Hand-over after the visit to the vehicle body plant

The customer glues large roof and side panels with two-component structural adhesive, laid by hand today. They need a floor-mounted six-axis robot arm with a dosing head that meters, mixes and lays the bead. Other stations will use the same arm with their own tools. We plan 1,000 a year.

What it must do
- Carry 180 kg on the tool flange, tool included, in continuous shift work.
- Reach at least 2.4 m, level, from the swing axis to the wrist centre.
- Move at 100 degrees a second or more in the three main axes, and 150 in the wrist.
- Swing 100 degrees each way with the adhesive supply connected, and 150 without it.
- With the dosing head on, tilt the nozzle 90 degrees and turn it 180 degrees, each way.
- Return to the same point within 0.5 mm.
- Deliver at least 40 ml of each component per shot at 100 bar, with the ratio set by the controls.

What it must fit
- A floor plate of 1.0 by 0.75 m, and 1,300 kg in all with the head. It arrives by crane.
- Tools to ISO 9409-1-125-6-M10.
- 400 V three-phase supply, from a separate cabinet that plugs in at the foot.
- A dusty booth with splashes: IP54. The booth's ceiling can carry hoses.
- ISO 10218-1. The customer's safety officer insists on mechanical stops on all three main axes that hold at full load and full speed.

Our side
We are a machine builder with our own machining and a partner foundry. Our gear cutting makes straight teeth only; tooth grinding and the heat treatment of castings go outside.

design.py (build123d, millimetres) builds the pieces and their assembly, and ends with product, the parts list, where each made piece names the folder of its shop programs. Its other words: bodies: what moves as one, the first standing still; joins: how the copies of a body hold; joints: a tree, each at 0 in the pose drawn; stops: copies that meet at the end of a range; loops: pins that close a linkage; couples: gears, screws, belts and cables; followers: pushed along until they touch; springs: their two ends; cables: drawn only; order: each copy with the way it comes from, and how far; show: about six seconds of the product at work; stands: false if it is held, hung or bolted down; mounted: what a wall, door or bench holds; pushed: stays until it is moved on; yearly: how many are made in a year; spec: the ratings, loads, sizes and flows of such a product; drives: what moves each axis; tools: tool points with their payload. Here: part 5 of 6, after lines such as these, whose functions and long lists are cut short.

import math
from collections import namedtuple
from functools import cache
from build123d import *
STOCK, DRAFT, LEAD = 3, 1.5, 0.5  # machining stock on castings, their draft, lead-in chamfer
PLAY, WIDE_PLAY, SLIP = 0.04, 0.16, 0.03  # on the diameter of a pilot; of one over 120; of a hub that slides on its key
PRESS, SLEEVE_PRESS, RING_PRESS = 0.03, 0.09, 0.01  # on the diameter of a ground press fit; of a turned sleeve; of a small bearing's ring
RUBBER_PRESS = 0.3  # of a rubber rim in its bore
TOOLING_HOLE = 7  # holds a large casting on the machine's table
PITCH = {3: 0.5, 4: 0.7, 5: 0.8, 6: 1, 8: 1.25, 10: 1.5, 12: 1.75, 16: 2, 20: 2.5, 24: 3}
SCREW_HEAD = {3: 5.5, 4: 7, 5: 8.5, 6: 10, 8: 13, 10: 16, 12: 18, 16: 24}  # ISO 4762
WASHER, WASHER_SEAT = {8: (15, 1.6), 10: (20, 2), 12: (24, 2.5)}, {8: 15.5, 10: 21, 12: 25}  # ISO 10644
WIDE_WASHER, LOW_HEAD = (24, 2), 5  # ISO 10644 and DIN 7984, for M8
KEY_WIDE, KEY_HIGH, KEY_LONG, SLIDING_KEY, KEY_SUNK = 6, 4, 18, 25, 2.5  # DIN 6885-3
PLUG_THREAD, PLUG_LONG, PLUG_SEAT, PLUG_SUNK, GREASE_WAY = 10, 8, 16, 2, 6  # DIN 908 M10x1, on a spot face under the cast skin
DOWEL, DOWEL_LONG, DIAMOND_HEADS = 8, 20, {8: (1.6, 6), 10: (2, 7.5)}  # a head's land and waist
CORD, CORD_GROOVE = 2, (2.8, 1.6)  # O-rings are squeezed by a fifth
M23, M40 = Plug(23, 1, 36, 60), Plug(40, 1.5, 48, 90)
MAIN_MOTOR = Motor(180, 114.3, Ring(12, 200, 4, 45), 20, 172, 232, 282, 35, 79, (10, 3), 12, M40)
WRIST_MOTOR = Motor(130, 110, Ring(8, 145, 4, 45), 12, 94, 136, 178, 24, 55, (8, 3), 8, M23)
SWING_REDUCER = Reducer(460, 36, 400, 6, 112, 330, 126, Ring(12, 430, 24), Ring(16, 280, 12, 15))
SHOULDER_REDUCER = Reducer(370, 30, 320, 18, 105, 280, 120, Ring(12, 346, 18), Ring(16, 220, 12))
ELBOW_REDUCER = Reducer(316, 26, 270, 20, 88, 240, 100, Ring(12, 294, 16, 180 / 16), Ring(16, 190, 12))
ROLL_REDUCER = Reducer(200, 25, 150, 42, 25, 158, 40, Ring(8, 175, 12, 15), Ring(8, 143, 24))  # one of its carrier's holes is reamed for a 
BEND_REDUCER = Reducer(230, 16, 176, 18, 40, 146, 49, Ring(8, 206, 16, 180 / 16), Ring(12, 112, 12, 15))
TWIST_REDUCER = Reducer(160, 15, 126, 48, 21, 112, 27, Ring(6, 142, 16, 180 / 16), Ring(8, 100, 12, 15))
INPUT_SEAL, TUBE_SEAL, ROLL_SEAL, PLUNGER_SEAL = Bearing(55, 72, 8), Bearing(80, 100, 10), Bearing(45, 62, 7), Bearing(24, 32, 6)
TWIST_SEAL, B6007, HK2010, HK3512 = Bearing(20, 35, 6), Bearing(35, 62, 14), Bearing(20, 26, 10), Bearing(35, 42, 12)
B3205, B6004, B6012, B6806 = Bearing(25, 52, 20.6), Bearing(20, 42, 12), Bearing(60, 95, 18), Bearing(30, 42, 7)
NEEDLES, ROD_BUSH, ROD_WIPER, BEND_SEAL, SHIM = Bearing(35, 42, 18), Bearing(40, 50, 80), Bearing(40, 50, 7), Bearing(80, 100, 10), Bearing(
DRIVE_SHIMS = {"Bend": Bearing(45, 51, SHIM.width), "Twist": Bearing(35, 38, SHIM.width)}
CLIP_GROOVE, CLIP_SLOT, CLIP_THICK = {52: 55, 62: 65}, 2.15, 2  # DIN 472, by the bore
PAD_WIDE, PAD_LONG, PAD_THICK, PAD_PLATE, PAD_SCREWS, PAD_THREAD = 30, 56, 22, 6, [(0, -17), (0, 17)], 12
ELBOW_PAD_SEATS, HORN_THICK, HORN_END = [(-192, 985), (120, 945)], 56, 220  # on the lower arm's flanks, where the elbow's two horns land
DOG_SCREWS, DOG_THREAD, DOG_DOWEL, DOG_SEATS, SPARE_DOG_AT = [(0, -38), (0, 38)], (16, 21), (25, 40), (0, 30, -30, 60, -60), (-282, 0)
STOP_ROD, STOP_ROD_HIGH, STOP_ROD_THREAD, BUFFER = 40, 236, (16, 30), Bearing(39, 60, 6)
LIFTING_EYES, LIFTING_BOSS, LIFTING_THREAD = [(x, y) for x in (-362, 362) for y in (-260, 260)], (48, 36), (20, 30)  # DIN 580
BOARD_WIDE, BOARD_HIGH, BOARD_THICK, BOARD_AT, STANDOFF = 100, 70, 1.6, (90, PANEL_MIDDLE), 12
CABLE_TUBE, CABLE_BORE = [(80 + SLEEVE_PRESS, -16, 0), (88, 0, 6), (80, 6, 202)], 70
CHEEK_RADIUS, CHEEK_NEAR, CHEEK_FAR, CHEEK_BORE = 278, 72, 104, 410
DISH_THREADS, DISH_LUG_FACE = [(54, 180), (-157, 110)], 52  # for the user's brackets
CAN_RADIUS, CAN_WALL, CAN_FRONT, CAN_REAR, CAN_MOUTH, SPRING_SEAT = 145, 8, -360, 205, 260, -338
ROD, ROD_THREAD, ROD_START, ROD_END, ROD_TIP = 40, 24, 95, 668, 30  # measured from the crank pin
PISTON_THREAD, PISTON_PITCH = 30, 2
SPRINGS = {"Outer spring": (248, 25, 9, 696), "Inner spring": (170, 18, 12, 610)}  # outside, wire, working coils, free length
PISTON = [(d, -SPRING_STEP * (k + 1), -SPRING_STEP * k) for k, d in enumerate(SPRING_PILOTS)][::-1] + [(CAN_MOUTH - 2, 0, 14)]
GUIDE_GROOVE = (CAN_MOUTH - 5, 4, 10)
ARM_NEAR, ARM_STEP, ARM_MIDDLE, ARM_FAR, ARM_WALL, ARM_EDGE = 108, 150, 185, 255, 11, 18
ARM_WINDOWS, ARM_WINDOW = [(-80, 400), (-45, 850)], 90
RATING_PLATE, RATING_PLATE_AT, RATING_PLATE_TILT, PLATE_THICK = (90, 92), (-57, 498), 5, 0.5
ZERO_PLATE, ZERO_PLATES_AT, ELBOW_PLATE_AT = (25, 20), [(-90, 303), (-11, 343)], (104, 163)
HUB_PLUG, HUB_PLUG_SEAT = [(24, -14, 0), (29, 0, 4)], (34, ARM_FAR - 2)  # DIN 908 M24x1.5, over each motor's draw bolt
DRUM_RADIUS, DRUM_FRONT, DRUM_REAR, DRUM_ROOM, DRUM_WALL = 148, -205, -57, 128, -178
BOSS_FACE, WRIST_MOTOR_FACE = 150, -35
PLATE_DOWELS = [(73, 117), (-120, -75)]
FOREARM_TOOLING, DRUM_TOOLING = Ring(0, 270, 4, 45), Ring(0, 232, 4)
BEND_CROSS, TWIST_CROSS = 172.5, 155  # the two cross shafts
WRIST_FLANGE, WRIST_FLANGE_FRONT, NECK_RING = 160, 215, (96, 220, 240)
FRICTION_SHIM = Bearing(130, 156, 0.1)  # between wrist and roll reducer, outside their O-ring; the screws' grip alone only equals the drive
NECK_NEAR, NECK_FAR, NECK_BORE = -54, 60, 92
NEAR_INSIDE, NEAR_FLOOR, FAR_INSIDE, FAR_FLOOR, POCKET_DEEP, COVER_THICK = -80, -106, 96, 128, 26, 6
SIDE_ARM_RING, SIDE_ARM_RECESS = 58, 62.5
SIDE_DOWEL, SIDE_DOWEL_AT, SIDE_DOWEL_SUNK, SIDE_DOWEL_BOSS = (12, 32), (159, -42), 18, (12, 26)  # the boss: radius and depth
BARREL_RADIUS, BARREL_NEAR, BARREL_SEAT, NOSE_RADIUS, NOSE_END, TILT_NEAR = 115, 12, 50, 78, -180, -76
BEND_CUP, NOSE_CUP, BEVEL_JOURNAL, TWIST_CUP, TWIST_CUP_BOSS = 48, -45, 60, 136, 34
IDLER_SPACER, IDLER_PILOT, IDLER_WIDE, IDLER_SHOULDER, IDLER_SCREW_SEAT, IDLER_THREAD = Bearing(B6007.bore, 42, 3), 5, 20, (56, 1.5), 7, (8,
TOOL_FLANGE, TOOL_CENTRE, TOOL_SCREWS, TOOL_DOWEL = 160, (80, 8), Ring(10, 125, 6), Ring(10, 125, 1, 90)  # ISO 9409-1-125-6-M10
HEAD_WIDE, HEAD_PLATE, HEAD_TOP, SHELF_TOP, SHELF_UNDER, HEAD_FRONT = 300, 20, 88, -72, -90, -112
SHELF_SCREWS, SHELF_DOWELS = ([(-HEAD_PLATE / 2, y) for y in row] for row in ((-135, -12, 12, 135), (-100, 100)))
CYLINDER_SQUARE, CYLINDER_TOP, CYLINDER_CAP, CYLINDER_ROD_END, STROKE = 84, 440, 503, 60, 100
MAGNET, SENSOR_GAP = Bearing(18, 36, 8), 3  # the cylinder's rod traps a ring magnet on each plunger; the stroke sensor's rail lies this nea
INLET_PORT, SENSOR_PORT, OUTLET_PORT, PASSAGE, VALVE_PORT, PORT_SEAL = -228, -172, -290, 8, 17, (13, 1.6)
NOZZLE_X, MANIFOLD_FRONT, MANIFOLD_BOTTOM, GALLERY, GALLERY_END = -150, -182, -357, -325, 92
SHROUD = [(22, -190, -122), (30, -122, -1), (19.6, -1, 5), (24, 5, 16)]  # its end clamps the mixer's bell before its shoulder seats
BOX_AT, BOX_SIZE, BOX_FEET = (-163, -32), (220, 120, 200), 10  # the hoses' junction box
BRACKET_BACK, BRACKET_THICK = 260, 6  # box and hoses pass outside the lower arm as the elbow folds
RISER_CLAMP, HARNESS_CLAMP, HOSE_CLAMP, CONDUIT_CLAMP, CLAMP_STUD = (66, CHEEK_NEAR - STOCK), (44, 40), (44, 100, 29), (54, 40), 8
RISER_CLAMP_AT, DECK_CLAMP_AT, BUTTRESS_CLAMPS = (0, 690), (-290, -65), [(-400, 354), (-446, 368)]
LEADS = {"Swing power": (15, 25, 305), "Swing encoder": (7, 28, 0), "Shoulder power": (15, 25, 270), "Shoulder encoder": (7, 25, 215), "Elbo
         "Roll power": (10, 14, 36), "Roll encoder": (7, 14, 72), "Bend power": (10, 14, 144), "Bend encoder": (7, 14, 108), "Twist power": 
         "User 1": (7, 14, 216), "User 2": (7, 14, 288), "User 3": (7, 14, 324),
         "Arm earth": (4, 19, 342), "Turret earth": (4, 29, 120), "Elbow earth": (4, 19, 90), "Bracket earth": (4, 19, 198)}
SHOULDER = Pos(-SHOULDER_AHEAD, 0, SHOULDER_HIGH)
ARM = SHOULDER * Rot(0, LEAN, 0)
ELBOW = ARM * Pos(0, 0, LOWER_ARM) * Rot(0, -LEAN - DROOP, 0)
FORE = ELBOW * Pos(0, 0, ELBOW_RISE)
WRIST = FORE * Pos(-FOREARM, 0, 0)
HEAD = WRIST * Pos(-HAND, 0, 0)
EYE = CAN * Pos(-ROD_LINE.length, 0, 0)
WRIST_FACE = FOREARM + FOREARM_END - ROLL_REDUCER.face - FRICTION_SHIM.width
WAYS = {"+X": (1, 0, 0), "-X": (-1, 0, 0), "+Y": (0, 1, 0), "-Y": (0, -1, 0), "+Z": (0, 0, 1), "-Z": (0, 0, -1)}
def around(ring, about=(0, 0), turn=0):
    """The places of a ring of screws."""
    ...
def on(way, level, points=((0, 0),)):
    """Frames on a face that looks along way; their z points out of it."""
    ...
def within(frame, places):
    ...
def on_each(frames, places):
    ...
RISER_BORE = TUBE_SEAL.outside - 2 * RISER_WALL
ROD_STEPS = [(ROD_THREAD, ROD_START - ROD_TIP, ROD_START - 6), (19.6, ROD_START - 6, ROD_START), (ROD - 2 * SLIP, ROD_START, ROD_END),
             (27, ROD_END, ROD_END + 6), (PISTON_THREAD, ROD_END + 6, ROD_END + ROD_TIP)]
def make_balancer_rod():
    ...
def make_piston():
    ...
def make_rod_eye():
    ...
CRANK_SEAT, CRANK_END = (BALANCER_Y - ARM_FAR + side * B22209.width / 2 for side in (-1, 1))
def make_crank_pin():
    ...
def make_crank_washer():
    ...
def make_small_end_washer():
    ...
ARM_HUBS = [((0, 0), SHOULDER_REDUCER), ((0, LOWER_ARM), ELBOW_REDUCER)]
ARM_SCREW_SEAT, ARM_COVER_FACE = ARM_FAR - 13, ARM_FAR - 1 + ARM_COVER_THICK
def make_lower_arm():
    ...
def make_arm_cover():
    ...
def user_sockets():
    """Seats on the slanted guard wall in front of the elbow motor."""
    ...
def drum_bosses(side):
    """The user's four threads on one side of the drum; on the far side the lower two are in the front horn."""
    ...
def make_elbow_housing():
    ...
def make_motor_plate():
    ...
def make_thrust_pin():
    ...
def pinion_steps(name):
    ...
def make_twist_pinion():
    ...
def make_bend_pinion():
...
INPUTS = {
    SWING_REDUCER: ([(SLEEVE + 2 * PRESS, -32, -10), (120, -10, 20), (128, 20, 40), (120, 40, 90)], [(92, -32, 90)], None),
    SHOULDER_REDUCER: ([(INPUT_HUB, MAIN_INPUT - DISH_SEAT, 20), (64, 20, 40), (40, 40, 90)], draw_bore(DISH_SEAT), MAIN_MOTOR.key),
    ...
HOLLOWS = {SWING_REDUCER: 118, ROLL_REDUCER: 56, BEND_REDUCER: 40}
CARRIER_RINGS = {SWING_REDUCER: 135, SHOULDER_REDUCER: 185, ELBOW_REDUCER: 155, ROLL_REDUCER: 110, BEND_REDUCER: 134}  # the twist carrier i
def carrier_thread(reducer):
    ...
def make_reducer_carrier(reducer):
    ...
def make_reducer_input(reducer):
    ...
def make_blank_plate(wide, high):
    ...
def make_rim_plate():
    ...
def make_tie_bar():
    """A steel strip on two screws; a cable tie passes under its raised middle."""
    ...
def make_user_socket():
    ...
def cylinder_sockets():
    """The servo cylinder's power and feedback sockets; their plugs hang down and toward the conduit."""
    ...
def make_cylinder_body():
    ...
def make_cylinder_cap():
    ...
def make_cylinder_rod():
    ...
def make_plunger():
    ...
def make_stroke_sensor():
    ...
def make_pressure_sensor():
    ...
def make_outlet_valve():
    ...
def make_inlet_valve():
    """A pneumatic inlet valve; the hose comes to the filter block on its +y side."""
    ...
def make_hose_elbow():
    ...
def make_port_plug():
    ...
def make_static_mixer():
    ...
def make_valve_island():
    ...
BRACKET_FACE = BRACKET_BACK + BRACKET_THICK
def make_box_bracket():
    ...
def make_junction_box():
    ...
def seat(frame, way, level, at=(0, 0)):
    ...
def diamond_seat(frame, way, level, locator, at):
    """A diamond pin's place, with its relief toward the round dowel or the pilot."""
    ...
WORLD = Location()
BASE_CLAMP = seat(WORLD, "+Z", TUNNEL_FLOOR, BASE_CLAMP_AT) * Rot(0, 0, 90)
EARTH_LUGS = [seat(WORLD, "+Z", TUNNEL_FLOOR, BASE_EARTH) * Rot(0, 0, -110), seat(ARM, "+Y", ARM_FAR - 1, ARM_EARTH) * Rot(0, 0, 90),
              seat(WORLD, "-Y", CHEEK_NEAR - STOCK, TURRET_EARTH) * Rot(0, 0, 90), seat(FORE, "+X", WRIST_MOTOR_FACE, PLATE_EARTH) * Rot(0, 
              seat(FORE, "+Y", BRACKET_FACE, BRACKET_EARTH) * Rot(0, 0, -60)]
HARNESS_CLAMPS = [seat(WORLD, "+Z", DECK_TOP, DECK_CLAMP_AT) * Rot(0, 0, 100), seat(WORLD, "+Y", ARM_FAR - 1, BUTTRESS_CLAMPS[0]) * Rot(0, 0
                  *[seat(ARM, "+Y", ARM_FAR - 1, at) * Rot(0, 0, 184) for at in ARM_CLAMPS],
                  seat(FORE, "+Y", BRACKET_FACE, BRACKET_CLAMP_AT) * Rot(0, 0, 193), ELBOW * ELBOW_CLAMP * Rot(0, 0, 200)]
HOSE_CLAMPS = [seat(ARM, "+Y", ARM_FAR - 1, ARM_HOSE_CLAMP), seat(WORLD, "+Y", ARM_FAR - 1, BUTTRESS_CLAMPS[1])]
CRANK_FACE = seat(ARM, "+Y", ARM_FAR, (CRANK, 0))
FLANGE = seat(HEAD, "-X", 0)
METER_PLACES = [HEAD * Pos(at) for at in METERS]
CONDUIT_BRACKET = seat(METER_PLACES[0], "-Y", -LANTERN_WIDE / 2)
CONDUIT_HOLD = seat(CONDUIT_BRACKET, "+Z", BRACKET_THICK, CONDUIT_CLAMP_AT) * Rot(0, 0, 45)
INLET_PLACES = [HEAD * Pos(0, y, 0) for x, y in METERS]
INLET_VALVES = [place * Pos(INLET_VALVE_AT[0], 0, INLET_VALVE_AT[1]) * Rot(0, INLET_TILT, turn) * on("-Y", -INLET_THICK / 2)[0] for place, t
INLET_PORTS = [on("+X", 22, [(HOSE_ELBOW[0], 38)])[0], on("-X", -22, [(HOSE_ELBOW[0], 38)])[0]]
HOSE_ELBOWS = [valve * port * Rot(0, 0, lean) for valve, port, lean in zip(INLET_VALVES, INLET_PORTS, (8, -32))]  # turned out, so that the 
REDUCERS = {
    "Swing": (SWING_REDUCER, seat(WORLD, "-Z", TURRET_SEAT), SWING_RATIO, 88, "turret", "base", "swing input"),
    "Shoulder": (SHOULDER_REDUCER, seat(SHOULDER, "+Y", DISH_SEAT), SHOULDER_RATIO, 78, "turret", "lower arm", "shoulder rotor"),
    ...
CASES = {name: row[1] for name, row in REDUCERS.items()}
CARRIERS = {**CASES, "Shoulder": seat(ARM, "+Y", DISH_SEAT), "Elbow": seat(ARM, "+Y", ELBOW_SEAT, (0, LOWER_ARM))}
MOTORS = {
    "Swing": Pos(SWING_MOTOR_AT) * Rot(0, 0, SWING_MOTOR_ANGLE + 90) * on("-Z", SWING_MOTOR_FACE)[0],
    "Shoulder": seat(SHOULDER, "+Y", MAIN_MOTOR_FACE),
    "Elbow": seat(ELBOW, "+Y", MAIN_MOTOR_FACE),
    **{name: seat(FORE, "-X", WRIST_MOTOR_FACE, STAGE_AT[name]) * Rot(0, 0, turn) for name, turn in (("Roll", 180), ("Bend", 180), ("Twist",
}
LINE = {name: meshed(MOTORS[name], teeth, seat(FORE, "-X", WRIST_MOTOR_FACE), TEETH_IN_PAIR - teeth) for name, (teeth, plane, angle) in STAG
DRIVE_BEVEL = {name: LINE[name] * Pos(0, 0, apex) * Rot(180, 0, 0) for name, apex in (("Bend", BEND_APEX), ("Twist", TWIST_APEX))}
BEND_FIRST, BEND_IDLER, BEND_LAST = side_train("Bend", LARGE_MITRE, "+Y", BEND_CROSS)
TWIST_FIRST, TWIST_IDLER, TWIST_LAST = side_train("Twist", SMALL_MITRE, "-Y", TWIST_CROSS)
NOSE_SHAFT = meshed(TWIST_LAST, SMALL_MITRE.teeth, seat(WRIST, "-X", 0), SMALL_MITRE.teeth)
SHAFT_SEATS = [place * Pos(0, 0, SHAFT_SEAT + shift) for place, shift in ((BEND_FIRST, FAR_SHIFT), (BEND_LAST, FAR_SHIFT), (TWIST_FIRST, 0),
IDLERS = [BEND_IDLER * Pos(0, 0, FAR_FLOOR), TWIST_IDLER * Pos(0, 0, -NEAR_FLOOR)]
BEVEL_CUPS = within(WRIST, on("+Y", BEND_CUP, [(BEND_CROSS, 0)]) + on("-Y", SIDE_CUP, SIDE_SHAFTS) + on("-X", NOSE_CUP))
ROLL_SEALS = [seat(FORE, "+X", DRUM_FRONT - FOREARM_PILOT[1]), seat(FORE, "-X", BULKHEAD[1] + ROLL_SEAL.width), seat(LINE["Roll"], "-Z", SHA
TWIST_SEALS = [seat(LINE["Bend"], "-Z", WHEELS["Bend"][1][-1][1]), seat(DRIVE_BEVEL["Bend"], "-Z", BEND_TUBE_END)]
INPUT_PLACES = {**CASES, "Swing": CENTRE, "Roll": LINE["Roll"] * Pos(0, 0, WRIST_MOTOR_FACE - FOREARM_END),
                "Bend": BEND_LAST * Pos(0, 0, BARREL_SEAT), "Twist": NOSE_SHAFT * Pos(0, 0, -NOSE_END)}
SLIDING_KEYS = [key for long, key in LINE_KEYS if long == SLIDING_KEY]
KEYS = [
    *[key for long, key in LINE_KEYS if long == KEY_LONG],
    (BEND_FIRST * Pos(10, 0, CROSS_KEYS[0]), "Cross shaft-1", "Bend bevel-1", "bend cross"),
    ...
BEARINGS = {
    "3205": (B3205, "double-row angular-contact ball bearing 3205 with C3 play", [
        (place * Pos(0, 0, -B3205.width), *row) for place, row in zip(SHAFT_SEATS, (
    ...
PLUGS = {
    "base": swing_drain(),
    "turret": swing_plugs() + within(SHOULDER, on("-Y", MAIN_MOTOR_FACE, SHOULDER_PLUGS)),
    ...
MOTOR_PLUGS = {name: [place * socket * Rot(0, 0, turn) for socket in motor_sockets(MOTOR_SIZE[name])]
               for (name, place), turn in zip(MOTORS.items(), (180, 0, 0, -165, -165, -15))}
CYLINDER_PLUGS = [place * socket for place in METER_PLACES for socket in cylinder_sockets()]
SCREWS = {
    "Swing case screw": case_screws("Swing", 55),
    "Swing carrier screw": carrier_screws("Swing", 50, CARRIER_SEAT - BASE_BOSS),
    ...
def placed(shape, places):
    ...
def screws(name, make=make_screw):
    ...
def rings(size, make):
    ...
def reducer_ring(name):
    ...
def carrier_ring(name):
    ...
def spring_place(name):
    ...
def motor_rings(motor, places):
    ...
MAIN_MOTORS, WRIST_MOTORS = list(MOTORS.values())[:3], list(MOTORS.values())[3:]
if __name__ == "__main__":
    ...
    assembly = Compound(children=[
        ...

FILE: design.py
        spring_place("Inner spring") * make_inner_spring(),  # Inner spring-1
        seat(EYE, "+X", 0) * make_balancer_rod(),  # Balancer rod-1
        seat(EYE, "+X", ROD_END - PISTON[0][1]) * make_piston(),  # Piston-1
        seat(EYE, "+X", ROD_END - PISTON[0][1]) * make_guide_ring(),  # Guide ring-1
        EYE * make_rod_eye(),  # Rod eye-1
        CRANK_FACE * make_crank_pin(),  # Crank pin-1
        seat(CRANK_FACE, "+Z", CRANK_END) * make_crank_washer(),  # Crank washer-1
        ARM * make_lower_arm(),  # Lower arm-1
        *placed(make_arm_cover(), within(ARM, on("-Y", ARM_COVER_FACE, ARM_WINDOWS))),  # Arm cover
        seat(ARM, "-Y", ARM_NEAR, RATING_PLATE_AT) * Rot(0, 0, RATING_PLATE_TILT) * make_blank_plate(*RATING_PLATE),  # Rating plate-1
        *placed(make_blank_plate(*ZERO_PLATE), [seat(SHOULDER, "-Y", DISH_LUG_FACE, ZERO_PLATES_AT[0]), seat(ARM, "-Y", ARM_NEAR, ZERO_PLATES_AT[1])]),  # Zero plate
        ELBOW * Pos(0, ELBOW_PLATE_AT[0], 0) * Rot(0, ELBOW_PLATE_AT[1], 0) * make_rim_plate(),  # Elbow zero plate-1
        ELBOW * make_elbow_housing(),  # Elbow housing-1
        ELBOW * user_sockets()[0] * make_user_socket(),  # Air socket-1
        *placed(make_user_socket(), within(ELBOW, user_sockets()[1:])),  # User socket
        FORE * make_motor_plate(),  # Motor plate-1
        seat(FORE, "-X", DRUM_REAR) * make_thrust_pin(),  # Thrust pin-1
        seat(FORE, "+X", DRUM_REAR - DOWEL_LONG / 2, PLATE_DOWELS[0]) * make_dowel(DOWEL),  # Plate dowel-1
        diamond_seat(FORE, "+X", DRUM_REAR, *PLATE_DOWELS) * make_diamond_pin(),  # Diamond pin-1
        MOTORS["Roll"] * make_roll_pinion(),  # Roll pinion-1
        MOTORS["Bend"] * make_bend_pinion(),  # Bend pinion-1
        MOTORS["Twist"] * make_twist_pinion(),  # Twist pinion-1

        *placed(make_small_end_washer(), [seat(MOTORS[name], "+Z", pinion_steps(name)[-1][2]) for name in ("Roll", "Bend", "Twist")]),  # Small end washer
        LINE["Roll"] * make_roll_wheel(),  # Roll wheel-1
        LINE["Bend"] * make_bend_wheel(),  # Bend wheel-1
        LINE["Twist"] * make_twist_wheel(),  # Twist wheel-1
        LINE["Roll"] * make_roll_tube(),  # Roll tube-1
        LINE["Bend"] * make_bend_tube(),  # Bend tube-1
        LINE["Twist"] * make_twist_shaft(),  # Twist shaft-1
        *placed(make_lip_seal(ROLL_SEAL), ROLL_SEALS),  # Roll seal
        *placed(make_lip_seal(TWIST_SEAL, press=RUBBER_PRESS), TWIST_SEALS),  # Twist seal
        *placed(make_shaft_cap(), [seat(LINE["Twist"], way, end) for way, end in zip(("-Z", "+Z"), SHAFTS["Twist"][2:])]),  # Shaft cap
        *placed(make_sealing_plug(), within(FORE, on("-X", DRUM_FRONT + 2, around(DRUM_TOOLING)))),  # Sealing plug
        FORE * make_forearm(),  # Forearm-1
        *placed(make_spacer(BRACKET_BACK - BOSS_FACE), within(ELBOW, drum_bosses(1)[:2])),  # Long spacer
        *placed(make_spacer(BRACKET_BACK - HORN_END), within(ELBOW, drum_bosses(1)[2:])),  # Short spacer
        seat(FORE, "-Y", BRACKET_FACE) * make_box_bracket(),  # Box bracket-1
        FORE * make_junction_box(),  # Junction box-1
        WRIST * make_wrist_body(),  # Wrist body-1
        diamond_seat(WRIST, "+X", WRIST_FACE, (0, 0), *WRIST_DOWELS) * make_diamond_pin(),  # Diamond pin-2
        seat(WRIST, "+X", WRIST_FACE) * make_friction_shim(),  # Friction shim-1
        seat(WRIST, "+Y", NECK_NEAR + CORD_GROOVE[1] / 2, (TWIST_CROSS, 0)) * make_o_ring(SIDE_ARM_RING, CORD),  # Side arm O-ring-1
        seat(WRIST, "-Y", NECK_NEAR + SIDE_DOWEL_SUNK, SIDE_DOWEL_AT) * make_dowel(*SIDE_DOWEL),  # Side arm dowel-1
        WRIST * make_side_arm(),  # Side arm-1
        seat(WRIST, "+X", 0) * make_neck_ring(),  # Neck ring-1
        seat(WRIST, "+X", sum(NECK_RING_GROOVE[1:]) / 2) * make_o_ring(NECK_RING[0] - 2 * CORD, CORD),  # Neck O-ring-1
        seat(WRIST, "-Y", NEAR_FLOOR - POCKET_DEEP) * make_near_gasket(),  # Near gasket-1
        seat(WRIST, "-Y", NEAR_COVER_FACE + COVER_THICK) * make_near_cover(),  # Near cover-1
        seat(WRIST, "+Y", FAR_FLOOR + POCKET_DEEP) * make_far_gasket(),  # Far gasket-1
        seat(WRIST, "-Y", FAR_COVER_FACE) * make_far_cover(),  # Far cover-1
        DRIVE_BEVEL["Bend"] * make_bend_drive_bevel(),  # Bend drive bevel-1
        DRIVE_BEVEL["Twist"] * make_twist_drive_bevel(),  # Twist drive bevel-1
        BEND_FIRST * make_bend_bevel(),  # Bend bevel-1
        *placed(make_cross_shaft(), [BEND_FIRST, BEND_LAST]),  # Cross shaft
        *placed(make_bevel_shaft(), [TWIST_FIRST, TWIST_LAST, NOSE_SHAFT]),  # Bevel shaft
        *placed(make_transfer_gear(), SHAFT_SEATS[:4]),  # Transfer gear
        *placed(make_end_screw(*TRANSFER_SCREW), on_each(SHAFT_SEATS[:4], on("+Z", TRANSFER_BORE[0][2]))),  # Transfer screw
        *placed(make_plain_ring(HK3512), BEVEL_CUPS),  # Bevel needle bearing
        seat(WRIST, "-X", TWIST_CUP) * make_plain_ring(HK2010),  # Twist needle bearing-1
        *placed(make_circlip(B3205.outside), SHAFT_SEATS),  # Circlip
        seat(DRIVE_BEVEL["Bend"], "+Z", BEVELS["Bend drive bevel"][1][0][2]) * make_plain_ring(DRIVE_SHIMS["Bend"], 0),  # Bend shim-1
        seat(DRIVE_BEVEL["Twist"], "+Z", BEVELS["Twist drive bevel"][1][0][2]) * make_plain_ring(DRIVE_SHIMS["Twist"], 0),  # Twist shim-1
        *placed(make_plain_ring(SHIM, 0), [seat(place, "-Z", -B3205.width) for place in SHAFT_SEATS]),  # Shim
        *placed(make_idler_pin(), IDLERS),  # Idler pin
        *placed(make_plain_ring(IDLER_SPACER, 0), IDLERS),  # Idler spacer
        *placed(make_circlip(B6007.outside), on_each(IDLERS, on("+Z", IDLER_CLIP))),  # Idler circlip
        IDLERS[0] * make_bend_idler(),  # Bend idler-1
        IDLERS[1] * make_twist_idler(),  # Twist idler-1
        WRIST * make_tilt_housing(),  # Tilt housing-1
        seat(WRIST, "+Y", TILT_NEAR) * make_lip_seal(BEND_SEAL),  # Bend seal-1
        FLANGE * make_tool_flange(),  # Tool flange-1
        diamond_seat(HEAD, "-X", 0, (0, 0), *around(TOOL_DOWEL)) * make_diamond_pin(TOOL_DOWEL.m),  # Tool dowel
        HEAD * make_head_plate(),  # Head plate-1
        HEAD * make_shelf(),  # Shelf-1
        seat(HEAD, "+Z", SHELF_TOP - DOWEL_LONG / 2, SHELF_DOWELS[0]) * make_dowel(DOWEL),  # Shelf dowel-1
        diamond_seat(HEAD, "+Z", SHELF_TOP, *SHELF_DOWELS) * make_diamond_pin(),  # Diamond pin-3
        *placed(make_plunger_guide(), METER_PLACES),  # Plunger guide
        CONDUIT_BRACKET * make_conduit_bracket(),  # Conduit bracket-1
        CONDUIT_HOLD * make_clamp(*CONDUIT_CLAMP),  # Conduit clamp-1
        *placed(make_lantern(), METER_PLACES),  # Lantern
        *placed(make_meter_block(), METER_PLACES),  # Meter block
        *placed(make_plunger_seal(), [seat(place, "-Z", PLUNGER_GUIDE[0][1]) for place in METER_PLACES]),  # Plunger seal
        *placed(make_o_ring(PORT_SEAL[0] - 2 * CORD, CORD), [port * Pos(0, 0, -PORT_SEAL[1] / 2) for port in on_each(METER_PLACES, meter_ports())]),  # Port O-ring
        *placed(make_plunger(), [seat(place, "+Z", CYLINDER_ROD_END) for place in METER_PLACES]),  # Plunger
        *placed(make_plain_ring(MAGNET), [seat(place, "-Z", CYLINDER_ROD_END) for place in METER_PLACES]),  # Stroke magnet
        *placed(make_cylinder_body(), METER_PLACES),  # Cylinder body
        *placed(make_cylinder_cap(), METER_PLACES),  # Cylinder cap
        *placed(make_cylinder_rod(), METER_PLACES),  # Cylinder rod
        *placed(make_stroke_sensor(), METER_PLACES),  # Stroke sensor
        *placed(make_tie_bar(), METER_PLACES),  # Tie bar
        *placed(make_pressure_sensor(), [seat(place, "+X", METER_HALF, (0, SENSOR_PORT)) for place in METER_PLACES]),  # Pressure sensor
        METER_PLACES[1] * make_valve_island(),  # Valve island-1
        *placed(make_inlet_block(), INLET_PLACES),  # Inlet block
        *placed(make_inlet_valve(), INLET_VALVES),  # Inlet valve
        *placed(make_hose_elbow(), HOSE_ELBOWS),  # Hose elbow
        *placed(make_port_plug(), [valve * port for valve, port in zip(INLET_VALVES, INLET_PORTS[::-1])]),  # Port plug
        HEAD * make_manifold(),  # Manifold-1
        *placed(make_outlet_valve(), within(HEAD, valve_seats())),  # Outlet valve
        HEAD * Pos(NOZZLE_X, 0, MANIFOLD_BOTTOM) * make_mixer_shroud(),  # Mixer shroud-1
        HEAD * Pos(NOZZLE_X, 0, MANIFOLD_BOTTOM) * make_static_mixer(),  # Static mixer-1
        CASES["Swing"] * make_reducer_case(SWING_REDUCER),  # Swing reducer case-1
        CARRIERS["Swing"] * make_reducer_carrier(SWING_REDUCER),  # Swing reducer carrier-1
        INPUT_PLACES["Swing"] * make_reducer_input(SWING_REDUCER),  # Swing reducer input-1
        reducer_ring("Swing"),  # Swing O-ring-1
        carrier_ring("Swing"),  # Swing carrier O-ring-1
        CASES["Shoulder"] * make_reducer_case(SHOULDER_REDUCER),  # Shoulder reducer case-1
        CARRIERS["Shoulder"] * make_reducer_carrier(SHOULDER_REDUCER),  # Shoulder reducer carrier-1
        INPUT_PLACES["Shoulder"] * make_reducer_input(SHOULDER_REDUCER),  # Shoulder reducer input-1
        reducer_ring("Shoulder"),  # Shoulder O-ring-1
        carrier_ring("Shoulder"),  # Shoulder carrier O-ring-1
        CASES["Elbow"] * make_reducer_case(ELBOW_REDUCER),  # Elbow reducer case-1
        CARRIERS["Elbow"] * make_reducer_carrier(ELBOW_REDUCER),  # Elbow reducer carrier-1
        INPUT_PLACES["Elbow"] * make_reducer_input(ELBOW_REDUCER),  # Elbow reducer input-1
        reducer_ring("Elbow"),  # Elbow O-ring-1
        carrier_ring("Elbow"),  # Elbow carrier O-ring-1
        CASES["Roll"] * make_reducer_case(ROLL_REDUCER),  # Roll reducer case-1
        CARRIERS["Roll"] * make_reducer_carrier(ROLL_REDUCER),  # Roll reducer carrier-1
        INPUT_PLACES["Roll"] * make_reducer_input(ROLL_REDUCER),  # Roll reducer input-1
        reducer_ring("Roll"),  # Roll O-ring-1
        carrier_ring("Roll"),  # Roll carrier O-ring-1
        CASES["Bend"] * make_reducer_case(BEND_REDUCER),  # Bend reducer case-1
        CARRIERS["Bend"] * make_reducer_carrier(BEND_REDUCER),  # Bend reducer carrier-1
        INPUT_PLACES["Bend"] * make_reducer_input(BEND_REDUCER),  # Bend reducer input-1
        reducer_ring("Bend"),  # Bend O-ring-1
        carrier_ring("Bend"),  # Bend carrier O-ring-1
        CASES["Twist"] * make_reducer_case(TWIST_REDUCER),  # Twist reducer case-1
        CARRIERS["Twist"] * make_reducer_carrier(TWIST_REDUCER),  # Twist reducer carrier-1
        INPUT_PLACES["Twist"] * make_reducer_input(TWIST_REDUCER),  # Twist reducer input-1
        reducer_ring("Twist"),  # Twist O-ring-1
        *placed(make_stator(MAIN_MOTOR), MAIN_MOTORS),  # Main motor stator
        *placed(make_brake(MAIN_MOTOR), MAIN_MOTORS),  # Main motor brake
        *placed(make_encoder(MAIN_MOTOR), MAIN_MOTORS),  # Main motor encoder
        *placed(make_rotor(MAIN_MOTOR), MAIN_MOTORS),  # Main motor rotor
        *motor_rings(MAIN_MOTOR, MAIN_MOTORS),  # Main motor O-ring
        *placed(make_stator(WRIST_MOTOR), WRIST_MOTORS),  # Wrist motor stator
        *placed(make_brake(WRIST_MOTOR), WRIST_MOTORS),  # Wrist motor brake
        *placed(make_encoder(WRIST_MOTOR), WRIST_MOTORS),  # Wrist motor encoder
        *placed(make_rotor(WRIST_MOTOR), WRIST_MOTORS),  # Wrist motor rotor
        *motor_rings(WRIST_MOTOR, WRIST_MOTORS),  # Wrist motor O-ring
        *placed(make_angle_plug(M40), [power for power, feedback in MOTOR_PLUGS.values()][:3]),  # Power plug
        *placed(make_angle_plug(M23), [power for power, feedback in MOTOR_PLUGS.values()][3:] + CYLINDER_PLUGS[::2]),  # Angle plug
        *placed(make_angle_plug(M23), [feedback for power, feedback in MOTOR_PLUGS.values()] + CYLINDER_PLUGS[1::2]),  # Encoder plug
        *placed(make_clamp(*RISER_CLAMP), [seat(WORLD, "-Y", CHEEK_NEAR - STOCK, RISER_CLAMP_AT), BASE_CLAMP]),  # Riser cable clamp
        *placed(make_earth_lug(), EARTH_LUGS),  # Earth lug
        *placed(make_hub_plug(), [seat(ARM, "+Y", HUB_PLUG_SEAT[1], at) for at, reducer in ARM_HUBS]),  # Hub plug
        *placed(make_clamp(*HARNESS_CLAMP), HARNESS_CLAMPS),  # Cable clamp
        *placed(make_clamp(*HOSE_CLAMP), HOSE_CLAMPS),  # Hose clamp
        *placed(make_key(KEY_LONG), [row[0] for row in KEYS]),  # Key
        *placed(make_key(SLIDING_KEY), [row[0] for row in SLIDING_KEYS]),  # Long key
        *placed(make_plug(), [place for places in PLUGS.values() for place in places]),  # Screw plug
        *rings("3205", make_inner_ring),  # Bearing 3205 inner
        *rings("3205", make_outer_ring),  # Bearing 3205 outer
        *rings("6004", make_inner_ring),  # Bearing 6004 inner
        *rings("6004", make_outer_ring),  # Bearing 6004 outer
        *rings("6007", make_inner_ring),  # Bearing 6007 inner
        *rings("6007", make_outer_ring),  # Bearing 6007 outer
        *rings("6012", make_inner_ring),  # Bearing 6012 inner
        *rings("6012", make_outer_ring),  # Bearing 6012 outer
        *rings("6806", make_inner_ring),  # Bearing 6806 inner
        *rings("6806", make_outer_ring),  # Bearing 6806 outer
        *rings("6807", make_inner_ring),  # Bearing 6807 inner
        *rings("6807", make_outer_ring),  # Bearing 6807 outer
        *rings("6816", make_inner_ring),  # Bearing 6816 inner
        *rings("6816", make_outer_ring),  # Bearing 6816 outer
        *rings("6909", make_inner_ring),  # Bearing 6909 inner
        *rings("6909", make_outer_ring),  # Bearing 6909 outer
        *rings("22209", make_inner_ring),  # Bearing 22209 inner
        *rings("22209", make_outer_ring),  # Bearing 22209 outer
        *screws("Swing case screw"),  # Swing case screw
        *screws("Swing carrier screw"),  # Swing carrier screw
        *screws("Shoulder case screw"),  # Shoulder case screw
        *screws("Shoulder carrier screw"),  # Shoulder carrier screw
        *screws("Elbow case screw"),  # Elbow case screw
        *screws("Elbow carrier screw"),  # Elbow carrier screw
        *screws("Roll case screw"),  # Roll case screw
        *screws("Roll carrier screw", make_washer_screw),  # Roll carrier screw
        *screws("Bend case screw"),  # Bend case screw
        *screws("Bend carrier screw", make_washer_screw),  # Bend carrier screw
        *screws("Twist case screw"),  # Twist case screw
        *screws("Twist carrier screw"),  # Twist carrier screw
        *screws("Swing motor screw"),  # Swing motor screw
        *screws("Shoulder motor screw"),  # Shoulder motor screw
        *screws("Elbow motor screw"),  # Elbow motor screw
        *screws("Wrist motor screw"),  # Wrist motor screw
        *screws("Swing pinion screw"),  # Swing pinion screw
        *screws("Roll pinion screw"),  # Roll pinion screw
        *screws("Bend pinion screw"),  # Bend pinion screw
        *screws("Twist pinion screw"),  # Twist pinion screw
        *screws("Shoulder draw screw"),  # Shoulder draw screw
        *screws("Elbow draw screw"),  # Elbow draw screw
        *screws("Panel screw"),  # Panel screw
        *screws("Socket screw"),  # Socket screw
        *screws("Board screw"),  # Board screw
        *screws("Base earth screw"),  # Base earth screw
        *screws("Arm earth screw"),  # Arm earth screw
        *screws("Turret earth screw"),  # Turret earth screw
        *screws("Elbow earth screw"),  # Elbow earth screw
        *screws("Bracket earth screw"),  # Bracket earth screw
        *screws("Dog screw"),  # Dog screw
        *screws("Spare dog screw"),  # Spare dog screw
        *screws("Stop rod screw"),  # Stop rod screw
        *screws("Shoulder pad screw"),  # Shoulder pad screw
        *screws("Elbow pad screw"),  # Elbow pad screw
        *screws("Blanking screw"),  # Blanking screw
        *screws("Dish screw", make_washer_screw),  # Dish screw
        *screws("Cradle screw"),  # Cradle screw
        *screws("Trunnion screw"),  # Trunnion screw
        *screws("Lid screw"),  # Lid screw
        *screws("Crank screw"),  # Crank screw
        *screws("Crank end screw"),  # Crank end screw
        *screws("Arm cover screw"),  # Arm cover screw
        *screws("Plate screw"),  # Plate screw
        *screws("Forearm screw", make_washer_screw),  # Forearm screw
        *screws("Bracket screw"),  # Bracket screw
        *screws("Box screw"),  # Box screw
        *screws("Side arm screw", make_washer_screw),  # Side arm screw
        *screws("Idler screw"),  # Idler screw
        *screws("Near cover screw"),  # Near cover screw
        *screws("Far cover screw"),  # Far cover screw
        *screws("Tool screw"),  # Tool screw
        *screws("Shelf screw"),  # Shelf screw
        *screws("Lantern screw"),  # Lantern screw
        *screws("Meter screw"),  # Meter screw
        *screws("Cylinder screw"),  # Cylinder screw
        *screws("Sensor screw"),  # Sensor screw
        *screws("Island screw"),  # Island screw
        *screws("Tie bar screw"),  # Tie bar screw
        *screws("Conduit screw"),  # Conduit screw
        *screws("Inlet block screw"),  # Inlet block screw
        *screws("Inlet valve screw"),  # Inlet valve screw
        *screws("Manifold screw"),  # Manifold screw
        *screws("Outlet valve screw"),  # Outlet valve screw
    ])


# ======== The product

def copies(name, *numbers):
    """The copies of a piece with these numbers; all of a set of screws; else its one copy."""
    return [f"{name}-{k}" for k in numbers or range(1, 1 + (len(SCREWS[name][3]) if name in SCREWS else 1))]


def spot(frame, x=0, y=0, z=0):
    return [round(v, 3) for v in (frame * Pos(x, y, z)).position]


def toward(frame, way):
    return [round(v, 6) for v in (frame * Pos(WAYS[way])).position - frame.position]


def thread(place, d, length, male=False, pitch=None):
    return {"male": male, "d": d, "pitch": pitch or PITCH[d], "from": spot(place), "to": spot(place, z=-length)}


def motor_parts(name, parts=("stator", "brake", "encoder", "rotor")):
    k = list(MOTORS).index(name)
    return [f"{'Main' if k < 3 else 'Wrist'} motor {part}-{k % 3 + 1}" for part in parts]


def motor_plugs(name):
    k = list(MOTORS).index(name)
    return [f"{'Power' if k < 3 else 'Angle'} plug-{k % 3 + 1}", f"Encoder plug-{k + 1}"]


def reducer_parts(name):
    return [f"{name} reducer {part}-1" for part in ("case", "carrier", "input")]


def carrier_seals(name):
    return [f"{name} carrier O-ring-1"] if REDUCERS[name][0] in CARRIER_RINGS else []


def bearing(size, k=1):
    return [f"Bearing {size} inner-{k}", f"Bearing {size} outer-{k}"]


BLUE, BLACK, BRIGHT = "#0f55a8 paint", "#1b1b1d paint", "aluminium"
IRON, CAST_ALLOY, ALLOY, GEAR_STEEL, SHAFT_STEEL, MILD = "ductile iron", "aluminium A356", "aluminium 6061-T6", "case-hardening steel 16MnCr5", "alloy steel 42CrMo4", "mild steel S235"
MADE = [
    (IRON, BLUE, ["Base", "Turret", "Cradle", "Balancer can", "Rod eye", "Lower arm", "Tilt housing", "Stop slider", "Stop dog"]),
    (CAST_ALLOY, BLUE, ["Shoulder dish", "Elbow housing", "Forearm", "Wrist body", "Side arm"]),
    (MILD, BLUE, ["Connector panel", "Arm cover"]),
    ("structural steel S355", BLUE, ["Can lid"]),
    (MILD, "dark grey paint", ["Box bracket", "Conduit bracket"]),
    (MILD, "zinc steel", ["Crush cup", "Crank washer", "Large end washer", "Small end washer"]),
    (ALLOY, BLUE, ["Motor plate", "Near cover", "Far cover", "Riser tube"]),
    (ALLOY, BRIGHT, ["Head plate", "Shelf", "Mixer shroud"]),
    (ALLOY, BLACK, ["Lantern", "Meter block", "Inlet block", "Manifold"]),
    (GEAR_STEEL, "steel", ["Centre gear", "Swing pinion", "Roll pinion", "Bend pinion", "Twist pinion", "Roll wheel", "Bend wheel", "Twist wheel",
                           "Transfer gear", "Bend idler", "Twist idler", *BEVELS]),
    (SHAFT_STEEL, "steel", ["Cross shaft", "Idler pin", "Thrust pin", "Crank pin", "Balancer rod", "Stop rod"]),
    (GEAR_STEEL, BLUE, ["Trunnion pin"]),
    ("steel C45", "steel", ["Piston", "Tool flange", "Neck ring"]),
    ("structural steel S355", "steel", ["Cable tube"]),
    ("hardened shaft steel", "steel", ["Roll tube", "Bend tube", "Twist shaft"]),
    ("stainless steel 303", "stainless steel", ["Plunger"]),
    ("spring steel", "black paint", list(SPRINGS)),
    ("phosphor bronze", "bronze", ["Plunger guide"]),
    ("FR4", "green plastic", ["Battery board"]),
    ("rubber NBR", "black rubber", ["Panel gasket", "Near gasket", "Far gasket"]),
]
pieces = {name: {"folder": name.lower().replace(" ", "_"), "material": material, "finish": finish} for material, finish, names in MADE for name in names}
pieces["Balancer rod"]["threads"] = [thread(Pos(0, 0, end), d, end - start, True, PITCH.get(d, PISTON_PITCH)) for d, start, end in ROD_STEPS[::4]]
pieces["Rod eye"]["threads"] = [thread(on("+X", ROD_START)[0], ROD_THREAD, ROD_TIP + 5)]
pieces["Piston"]["threads"] = [thread(Pos(0, 0, PISTON[-1][2]), PISTON_THREAD, PISTON[-1][2] - PISTON[0][1], pitch=PISTON_PITCH)]
pieces["Mixer shroud"]["threads"] = [thread(Pos(0, 0, SHROUD[-1][2]), 24, SHROUD[-1][2] - SHROUD[-1][1], True, 1.5)]
pieces["Manifold"]["threads"] = [thread(on("-Z", MANIFOLD_BOTTOM, [(NOZZLE_X, 0)])[0], 24, 19, pitch=1.5)]


def buy(name, what, finish, grams, material="steel", **more):
    pieces[name] = {"bought": what, "finish": finish, "material": material, "grams": round(grams, 1), **more}


def steel_grams(steps):
    return sum(0.00785 * math.pi / 4 * d * d * (end - start) for d, start, end in steps)


def socket_thread(place, size=M23):
    return [thread(place * Pos(0, 0, 12), size.thread, 9, True, size.pitch)]


def stud(d, length, pitch=None):
    return [thread(WORLD, d, length, True, pitch)]


# Screws are class 12.9. Those on shafts and reducers, the rod's ends and the plungers go in with threadlocker
PAINTED_OVER = ("Forearm screw", "Roll case screw", "Roll carrier screw", "Side arm screw", "Near cover screw", "Far cover screw", "Trunnion screw", "Lid screw")
for name, (m, length, body, places) in SCREWS.items():
    pieces[name] = {"bought": f"ISO4762 M{m}x{length}", "finish": BLUE if name in PAINTED_OVER else "zinc steel" if body == "flange" else "blackened steel"}
for name in ("Roll carrier screw", "Bend carrier screw", "Dish screw", "Forearm screw", "Side arm screw"):
    m, length = SCREWS[name][:2]
    d, thick = WASHER[m]
    buy(name, f"socket cap screw M{m}x{length} with captive hardened washer {d} x {thick}, ISO 10644", pieces[name]["finish"],
        steel_grams([(m, thick, length), (d, 0, thick), (SCREW_HEAD[m], 0, 0.8 * m)]), threads=stud(m, length - thick))
m, length = TRANSFER_SCREW
buy("Transfer screw", "low-head socket cap screw DIN 7984 M{}x{} with captive wide washer {} x {}".format(m, length, *WIDE_WASHER), "blackened steel", 16, threads=stud(m, length - WIDE_WASHER[1]))
for name, (reducer, place, ratio, kg, *carried) in REDUCERS.items():
    what = f"{'hollow ' if reducer in HOLLOWS else ''}two-stage cycloidal reducer {reducer.flange}, ratio {ratio}, with main bearings and output seal"
    buy(f"{name} reducer case", what, "steel" if name == "Twist" else BLUE, 360 * kg)
    buy(f"{name} reducer carrier", what, BLUE if name == "Roll" else "steel", 620 * kg,
        threads=[thread(at, reducer.carrier_screws.m, carrier_thread(reducer)) for at in on("+Z", reducer.face, [p for p in around(reducer.carrier_screws) if p not in WRIST_DOWELS])])
    buy(f"{name} reducer input", what, "steel", steel_grams(INPUTS[reducer][0]) - steel_grams(INPUTS[reducer][1]))
    pieces[f"{name} O-ring"] = {"bought": f"ORING {reducer.body + 2}x{CORD}", "material": "rubber NBR"}
    if reducer in CARRIER_RINGS:
        pieces[f"{name} carrier O-ring"] = {"bought": f"ORING {CARRIER_RINGS[reducer]}x{CORD}", "material": "rubber NBR"}

# A motor's rated torque is what its heat allows over a cycle whose mean speed is 1500 rpm; it runs faster only during a move.
# At the fastest axis's 4190 rpm the back-EMF is 330 V, which leaves the rated torque; the peak torque lasts to 3000 rpm.
for name, motor, rating, kg in (("Main", MAIN_MOTOR, "4.4 kW at 1500 rpm, 28.4 N m at 22 A rated, 71 N m at 55 A peak", 23),
                                ("Wrist", WRIST_MOTOR, "1.8 kW at 1500 rpm, 11.5 N m at 8.5 A rated, 28.7 N m at 21 A peak", 10)):
    what = f"AC servo motor 400 V {rating}, 4500 rpm intermittent, with shaft seal, 24 V holding brake and absolute encoder"
    power, feedback = motor_sockets(motor)
    buy(f"{name} motor stator", what, "black paint", 560 * kg, threads=socket_thread(power, motor.plug))
    buy(f"{name} motor brake", what, "black paint", 190 * kg)
    buy(f"{name} motor encoder", what, "black plastic", 20 * kg, "PA6-GF30", threads=socket_thread(feedback))
    buy(f"{name} motor rotor", what, "steel", 230 * kg, threads=[thread(Pos(0, 0, motor.reach), motor.end_screw, 26)])
    pieces[f"{name} motor O-ring"] = {"bought": f"ORING {round(motor.pilot) + 4}x{CORD}", "material": "rubber NBR"}
for size, (sizes, what, rows) in BEARINGS.items():
    grams = 0.0045 * (sizes.outside ** 2 - sizes.bore ** 2) * sizes.width
    buy(f"Bearing {size} inner", what, "steel", 0.3 * grams)
    buy(f"Bearing {size} outer", what, "steel", 0.7 * grams)
for name, seal in (("Tube seal", TUBE_SEAL), ("Input seal", INPUT_SEAL), ("Roll seal", ROLL_SEAL), ("Twist seal", TWIST_SEAL)):
    buy(name, f"lip seal {seal.bore} x {seal.outside} x {seal.width}", "black rubber", seal.outside * seal.width / 28, "rubber FKM")
buy("Plunger seal", "U-cup rod seal {} x {} x {}, 250 bar".format(*PLUNGER_SEAL), "black rubber", 3, "rubber FKM")
buy("Bend seal", "cassette lip seal {} x {} x {} with its own running sleeve".format(*BEND_SEAL), "black rubber", 70, "rubber FKM")
buy("Rod wiper", "metal-cased wiper seal {} x {} x {}".format(*ROD_WIPER), "black rubber", 12, "rubber NBR")
buy("Bush", "self-lubricating bronze bush with graphite plugs {} x {} x {}".format(*ROD_BUSH), "bronze", 430, "phosphor bronze")
buy("Guide ring", f"split PTFE-bronze piston guide ring {GUIDE_GROOVE[0]} x {CAN_MOUTH} x 5.6", "brown plastic", 35, "PTFE", flexible=True)
buy("Needle bearing", "sealed drawn-cup needle bearing HK3518-RS, {} x {} x {}".format(*NEEDLES), "steel", 39)
buy("Grease nipple", "grease nipple DIN 71412 A M6", "zinc steel", 3, threads=stud(6, 5.5))
buy("Bevel needle bearing", "drawn-cup needle bearing HK3512, {} x {} x {}".format(*HK3512), "steel", 27)
buy("Twist needle bearing", "drawn-cup needle bearing HK2010, {} x {} x {}".format(*HK2010), "steel", 12)
for name, shim in (("Shim", SHIM), ("Bend shim", DRIVE_SHIMS["Bend"]), ("Twist shim", DRIVE_SHIMS["Twist"])):
    buy(name, "shim ring {} x {}, chosen from 0.2 to 0.8 thick".format(*shim), "steel", steel_grams([(shim.outside, 0, shim.width), (shim.bore, shim.width, 0)]))
buy("Idler spacer", "ground inner-ring spacer {} x {} x {}".format(*IDLER_SPACER), "steel", 10)
buy("Friction shim", "diamond-coated friction shim {} x {} x {}, with holes for 14 M8 screws and a dowel".format(*FRICTION_SHIM), "steel", 4)
buy("Shaft cap", "rubber-coated press-in end cap 12 x 5", "black rubber", 0.8, "rubber NBR")
SERVO_CYLINDER = "servo cylinder 230 V 1 kW with roller screw, brake, encoder and thermal protector, 100 stroke, 5 kN rated"
buy("Cylinder body", SERVO_CYLINDER, "#a3a1ad paint", 5200, "aluminium", threads=socket_thread(cylinder_sockets()[0]))
buy("Cylinder cap", SERVO_CYLINDER, "black paint", 700, "aluminium", threads=socket_thread(cylinder_sockets()[1]))
buy("Cylinder rod", SERVO_CYLINDER, "chrome", 700, threads=[thread(on("-Z", CYLINDER_ROD_END)[0], 12, 22)])
buy("Stroke sensor", "magnetic position sensor 24 V, 100 stroke", BRIGHT, 90, "aluminium")
buy("Stroke magnet", "ferrite ring magnet {} x {} x {}, magnetised along its axis".format(*MAGNET), "blackened steel", 30)
buy("Pressure sensor", "pressure transducer 24 V 250 bar M10x1", "dark grey paint", 160, threads=stud(PLUG_THREAD, PLUG_LONG, 1))
buy("Valve island", "pilot valve island 24 V, four 5/2 valves, on its bracket", "dark grey plastic", 450, "aluminium")
buy("Inlet valve", "pneumatic inlet valve 250 bar with filter block and port seal", "black paint", 1900, "aluminium", threads=[thread(port, 24, 16, pitch=1.5) for port in INLET_PORTS])
buy("Outlet valve", "pneumatic needle valve 250 bar with stroke knob and port seals", "#7f93a3 paint", 1400, "aluminium")
buy("Hose elbow", "adjustable elbow fitting M24x1.5", "zinc steel", 260, threads=stud(24, 12, 1.5))
buy("Port plug", "hexagon plug M24x1.5 with captive ring", "zinc steel", 85, threads=stud(24, 12, 1.5))
buy("Static mixer", "disposable static mixer 13 x 24 elements", "dark grey plastic", 25, "PP")
buy("Junction box", "terminal and hose junction box {} x {} x {} IP65, with seven glands".format(*BOX_SIZE), "dark grey paint", 3400, "aluminium")
for name, length in (("Long spacer", BRACKET_BACK - BOSS_FACE), ("Short spacer", BRACKET_BACK - HORN_END)):
    buy(name, f"hexagon spacer M8 x {length}, male and female, 19 across flats", "zinc steel", 2.4 * length, threads=stud(8, 14) + [thread(Pos(0, 0, length), 8, 18)])
for name, modules in (("Panel socket", "five 70 A 690 V power modules of 2 poles and a 12-pole brake module"), ("Wrist panel socket", "three 40 A 690 V power modules of 4 poles and a 12-pole brake module"),
                      ("Signal panel socket", "four shielded 20-pole signal modules and an air module")):
    buy(name, f"heavy-duty modular bulkhead connector size 24 B, IP65, with two locking levers, its own key, earth contact, {modules}", "grey paint", 380, "aluminium")
for name, (wide, high) in (("Rating plate", RATING_PLATE), ("Zero plate", ZERO_PLATE), ("Elbow zero plate", ZERO_PLATE)):
    buy(name, f"blank self-adhesive aluminium plate {wide} x {high} x {PLATE_THICK}", BRIGHT, 0.0027 * wide * high * PLATE_THICK, "aluminium")
buy("Tie bar", "screw-on steel mount for cable ties, 56 x 12", "zinc steel", 17)
buy("Eye bolt", f"lifting eye bolt DIN 580 M{LIFTING_THREAD[0]}, 1200 kg", "zinc steel", 450, threads=stud(*LIFTING_THREAD))
buy("Lead seal", f"slit multi-cable sealing grommet for a {RISER_BORE} bore, punched for {len(LEADS)} leads", "black rubber", 160, "rubber CR")
buy("Air socket", "bulkhead air coupling M24x1.5 with cap", "#d8302a plastic", 40, "PA6", threads=stud(24, 9, 1.5))
buy("User socket", "round user connector M24x1.5 with cap", "black plastic", 40, "PA6", threads=stud(24, 9, 1.5))
for name, size, use, grams in (("Power plug", M40, "power connector M40, 630 V 70 A", 380), ("Angle plug", M23, "power connector M23, 630 V 28 A", 110),
                               ("Encoder plug", M23, "signal connector M23, 12 poles", 110)):
    buy(name, f"keyed right-angle servo {use}", "zinc steel", grams, "zinc", threads=[thread(on("-Z", 3)[0], size.thread, 11, pitch=size.pitch)])
buy("Screw plug", "screw plug DIN 908 M10x1 with captive ring", "zinc steel", 7, threads=stud(PLUG_THREAD, PLUG_LONG, 1))
buy("Hub plug", "screw plug DIN 908 M24x1.5 with captive ring", "zinc steel", 62, threads=stud(HUB_PLUG[0][0], -HUB_PLUG[0][1], 1.5))
buy("Sealing plug", f"pull-set expander plug {TOOLING_HOLE} x 7.5", "steel", 2)
buy("Tube grommet", f"split bell-mouth grommet for a {CABLE_BORE} bore", "black rubber", 14, "rubber CR")
buy("Earth lug", "earth ring terminal M8 with serrated washer", "zinc steel", 5, "copper")
buy("Buffer", "urethane rubber ring buffer {} x {} x {}, 90 Shore A".format(*BUFFER), "black rubber", 12, "rubber")
buy("Stop pad", f"urethane rubber stop pad {PAD_LONG} x {PAD_WIDE} x {PAD_THICK}, 90 Shore A, on a steel plate", BLUE, 100)
for name, (d, high, *twin) in (("Riser cable clamp", RISER_CLAMP), ("Cable clamp", HARNESS_CLAMP), ("Hose clamp", HOSE_CLAMP), ("Conduit clamp", CONDUIT_CLAMP)):
    buy(name, f"rubber-lined {'twin ' * len(twin)}cable clamp {d} on an M{CLAMP_STUD} post", "zinc steel", 420 if twin else 2 * d, threads=stud(CLAMP_STUD, 10))
for name, long in (("Key", KEY_LONG), ("Long key", SLIDING_KEY)):
    buy(name, f"parallel key DIN 6885-3 A {KEY_WIDE}x{KEY_HIGH}x{long}", "steel", long / 6)
for name, d, grams in (("Circlip", B3205.outside, 8), ("Idler circlip", B6007.outside, 11)):
    buy(name, f"circlip DIN 472 {d}x{CLIP_THICK}", "blackened steel", grams, "spring steel", flexible=True)
pieces["Neck O-ring"] = {"bought": f"ORING {NECK_RING[0] - 2 * CORD}x{CORD}", "material": "rubber NBR"}
pieces["Port O-ring"] = {"bought": f"ORING {PORT_SEAL[0] - 2 * CORD}x{CORD}", "material": "rubber FKM"}
pieces["Drain O-ring"] = {**pieces["Port O-ring"]}
pieces["Side arm O-ring"] = {"bought": f"ORING {SIDE_ARM_RING}x{CORD}", "material": "rubber NBR"}
pieces["Standoff"] = {"bought": f"STANDOFF M3x{STANDOFF}"}
for name in ("Plate", "Shelf"):
    pieces[f"{name} dowel"] = {"bought": f"ISO2338 {DOWEL}x{DOWEL_LONG}"}
for name, d, grams in (("Diamond pin", DOWEL, 6), ("Tool dowel", TOOL_DOWEL.m, 10)):
    buy(name, f"hardened diamond locating dowel pin {d} x {DOWEL_LONG}, press-fit shank {d + PRESS:g}, head {d - PLAY:g} with two lands of {DIAMOND_HEADS[d][0]}", "steel", grams)
buy("Dog dowel", "hardened dowel pin ISO 8734 {}x{}".format(*DOG_DOWEL), "steel", 150)
buy("Side arm dowel", "hardened dowel pin ISO 8734 {}x{}".format(*SIDE_DOWEL), "steel", 28)

# ---- What moves as one
BOTH_METERS = ["Lantern", "Meter block", "Plunger guide", "Plunger seal", "Cylinder body", "Cylinder cap", "Stroke sensor", "Pressure sensor", "Inlet block", "Inlet valve",
               "Hose elbow", "Port plug", "Outlet valve", "Tie bar"]
PANEL_SOCKETS = ["Panel socket-1", "Wrist panel socket-1", "Signal panel socket-1"]
bodies = {
    "base": ["Base-1", "Panel gasket-1", "Connector panel-1", *PANEL_SOCKETS, *copies("Standoff", 1, 2, 3, 4), "Battery board-1", "Cable tube-1",
             "Riser cable clamp-2", "Earth lug-1", *copies("Tube grommet", 1, 2), "Drain O-ring-1", "Stop rod-1", *copies("Buffer", 1, 2), *copies("Crush cup", 1, 2),
             "Stop dog-2", "Dog dowel-2", *copies("Eye bolt", 1, 2, 3, 4)],
    "stop slider": ["Stop slider-1"],
    "turret": ["Turret-1", "Tube seal-1", "Riser cable clamp-1", *copies("Cable clamp", 1, 2), "Hose clamp-2", "Earth lug-3", "Stop dog-1", *copies("Stop pad", 1, 2),
               "Dog dowel-1", "Riser tube-1", "Lead seal-1", "Shoulder dish-1", "Zero plate-1", "Input seal-1", "Cradle-1", *copies("Trunnion pin", 1, 2), *copies("Grease nipple", 1, 2)],
    "swing input": ["Centre gear-1"],
    "swing rotor": ["Swing pinion-1", "Large end washer-1"],
    "shoulder rotor": [],
    "can": ["Balancer can-1", "Bush-1", "Rod wiper-1", *copies("Needle bearing", 1, 2), "Can lid-1", "Outer spring-1", "Inner spring-1"],
    "rod": ["Balancer rod-1", "Piston-1", "Guide ring-1", "Rod eye-1"],
    "lower arm": ["Lower arm-1", *copies("Arm cover", 1, 2), "Earth lug-2", "Crank pin-1", "Crank washer-1", *copies("Hub plug", 1, 2), *copies("Cable clamp", 3, 4, 5),
                  "Hose clamp-1", *copies("Stop pad", 3, 4), "Rating plate-1", "Zero plate-2"],
    "upper arm": ["Elbow housing-1", "Input seal-2", "Air socket-1", *copies("User socket", 1, 2), "Motor plate-1", "Plate dowel-1", "Diamond pin-1", *copies("Roll seal", 1, 2), "Forearm-1",
                  *copies("Sealing plug", 1, 2, 3, 4), "Box bracket-1", "Junction box-1", *copies("Cable clamp", 6, 7), *copies("Earth lug", 4, 5), "Thrust pin-1",
                  *copies("Long spacer", 1, 2), *copies("Short spacer", 1, 2), "Elbow zero plate-1"],
    "elbow rotor": [],
    "roll rotor": ["Roll pinion-1", "Small end washer-1"],
    "bend rotor": ["Bend pinion-1", "Small end washer-2"],
    "twist rotor": ["Twist pinion-1", "Small end washer-3"],
    "roll shaft": ["Roll wheel-1", "Roll tube-1", "Roll seal-3"],
    "bend shaft": ["Bend wheel-1", "Bend tube-1", "Bend drive bevel-1", "Bend shim-1", *copies("Twist seal", 1, 2)],
    "twist shaft": ["Twist wheel-1", "Twist shaft-1", "Twist drive bevel-1", "Twist shim-1", *copies("Shaft cap", 1, 2)],
    "wrist": ["Wrist body-1", "Side arm-1", "Side arm dowel-1", "Side arm O-ring-1", "Neck ring-1", "Neck O-ring-1", "Roll seal-4", "Near gasket-1", "Near cover-1", "Far gasket-1", "Far cover-1",
              *copies("Idler pin", 1, 2), *copies("Idler spacer", 1, 2), "Diamond pin-2", "Friction shim-1", *copies("Bevel needle bearing", 1, 2, 3), "Twist needle bearing-1"],
    "bend cross": ["Cross shaft-1", "Bend bevel-1", "Transfer gear-1", "Transfer screw-1"],
    "bend idler": ["Bend idler-1", "Idler circlip-1"],
    "bend input": ["Cross shaft-2", "Transfer gear-2", "Transfer screw-2"],
    "twist cross": ["Bevel shaft-1", "Transfer gear-3", "Transfer screw-3"],
    "twist idler": ["Twist idler-1", "Idler circlip-2"],
    "twist relay": ["Bevel shaft-2", "Transfer gear-4", "Transfer screw-4"],
    "hand": ["Tilt housing-1", "Bend seal-1", "Bevel needle bearing-4"],
    "twist input": ["Bevel shaft-3"],
    "flange": ["Tool flange-1", "Tool dowel-1", "Head plate-1", "Shelf-1", "Valve island-1", "Manifold-1", "Mixer shroud-1", "Static mixer-1", *copies("Angle plug", 4, 5),
               *copies("Encoder plug", 7, 8), "Shelf dowel-1", "Diamond pin-3", "Conduit bracket-1", "Conduit clamp-1",
               *copies("Port O-ring", 1, 2, 3, 4), *[copy for name in BOTH_METERS for copy in copies(name, 1, 2)]],
    "resin plunger": ["Cylinder rod-1", "Plunger-1", "Stroke magnet-1"],
    "hardener plunger": ["Cylinder rod-2", "Plunger-2", "Stroke magnet-2"],
}
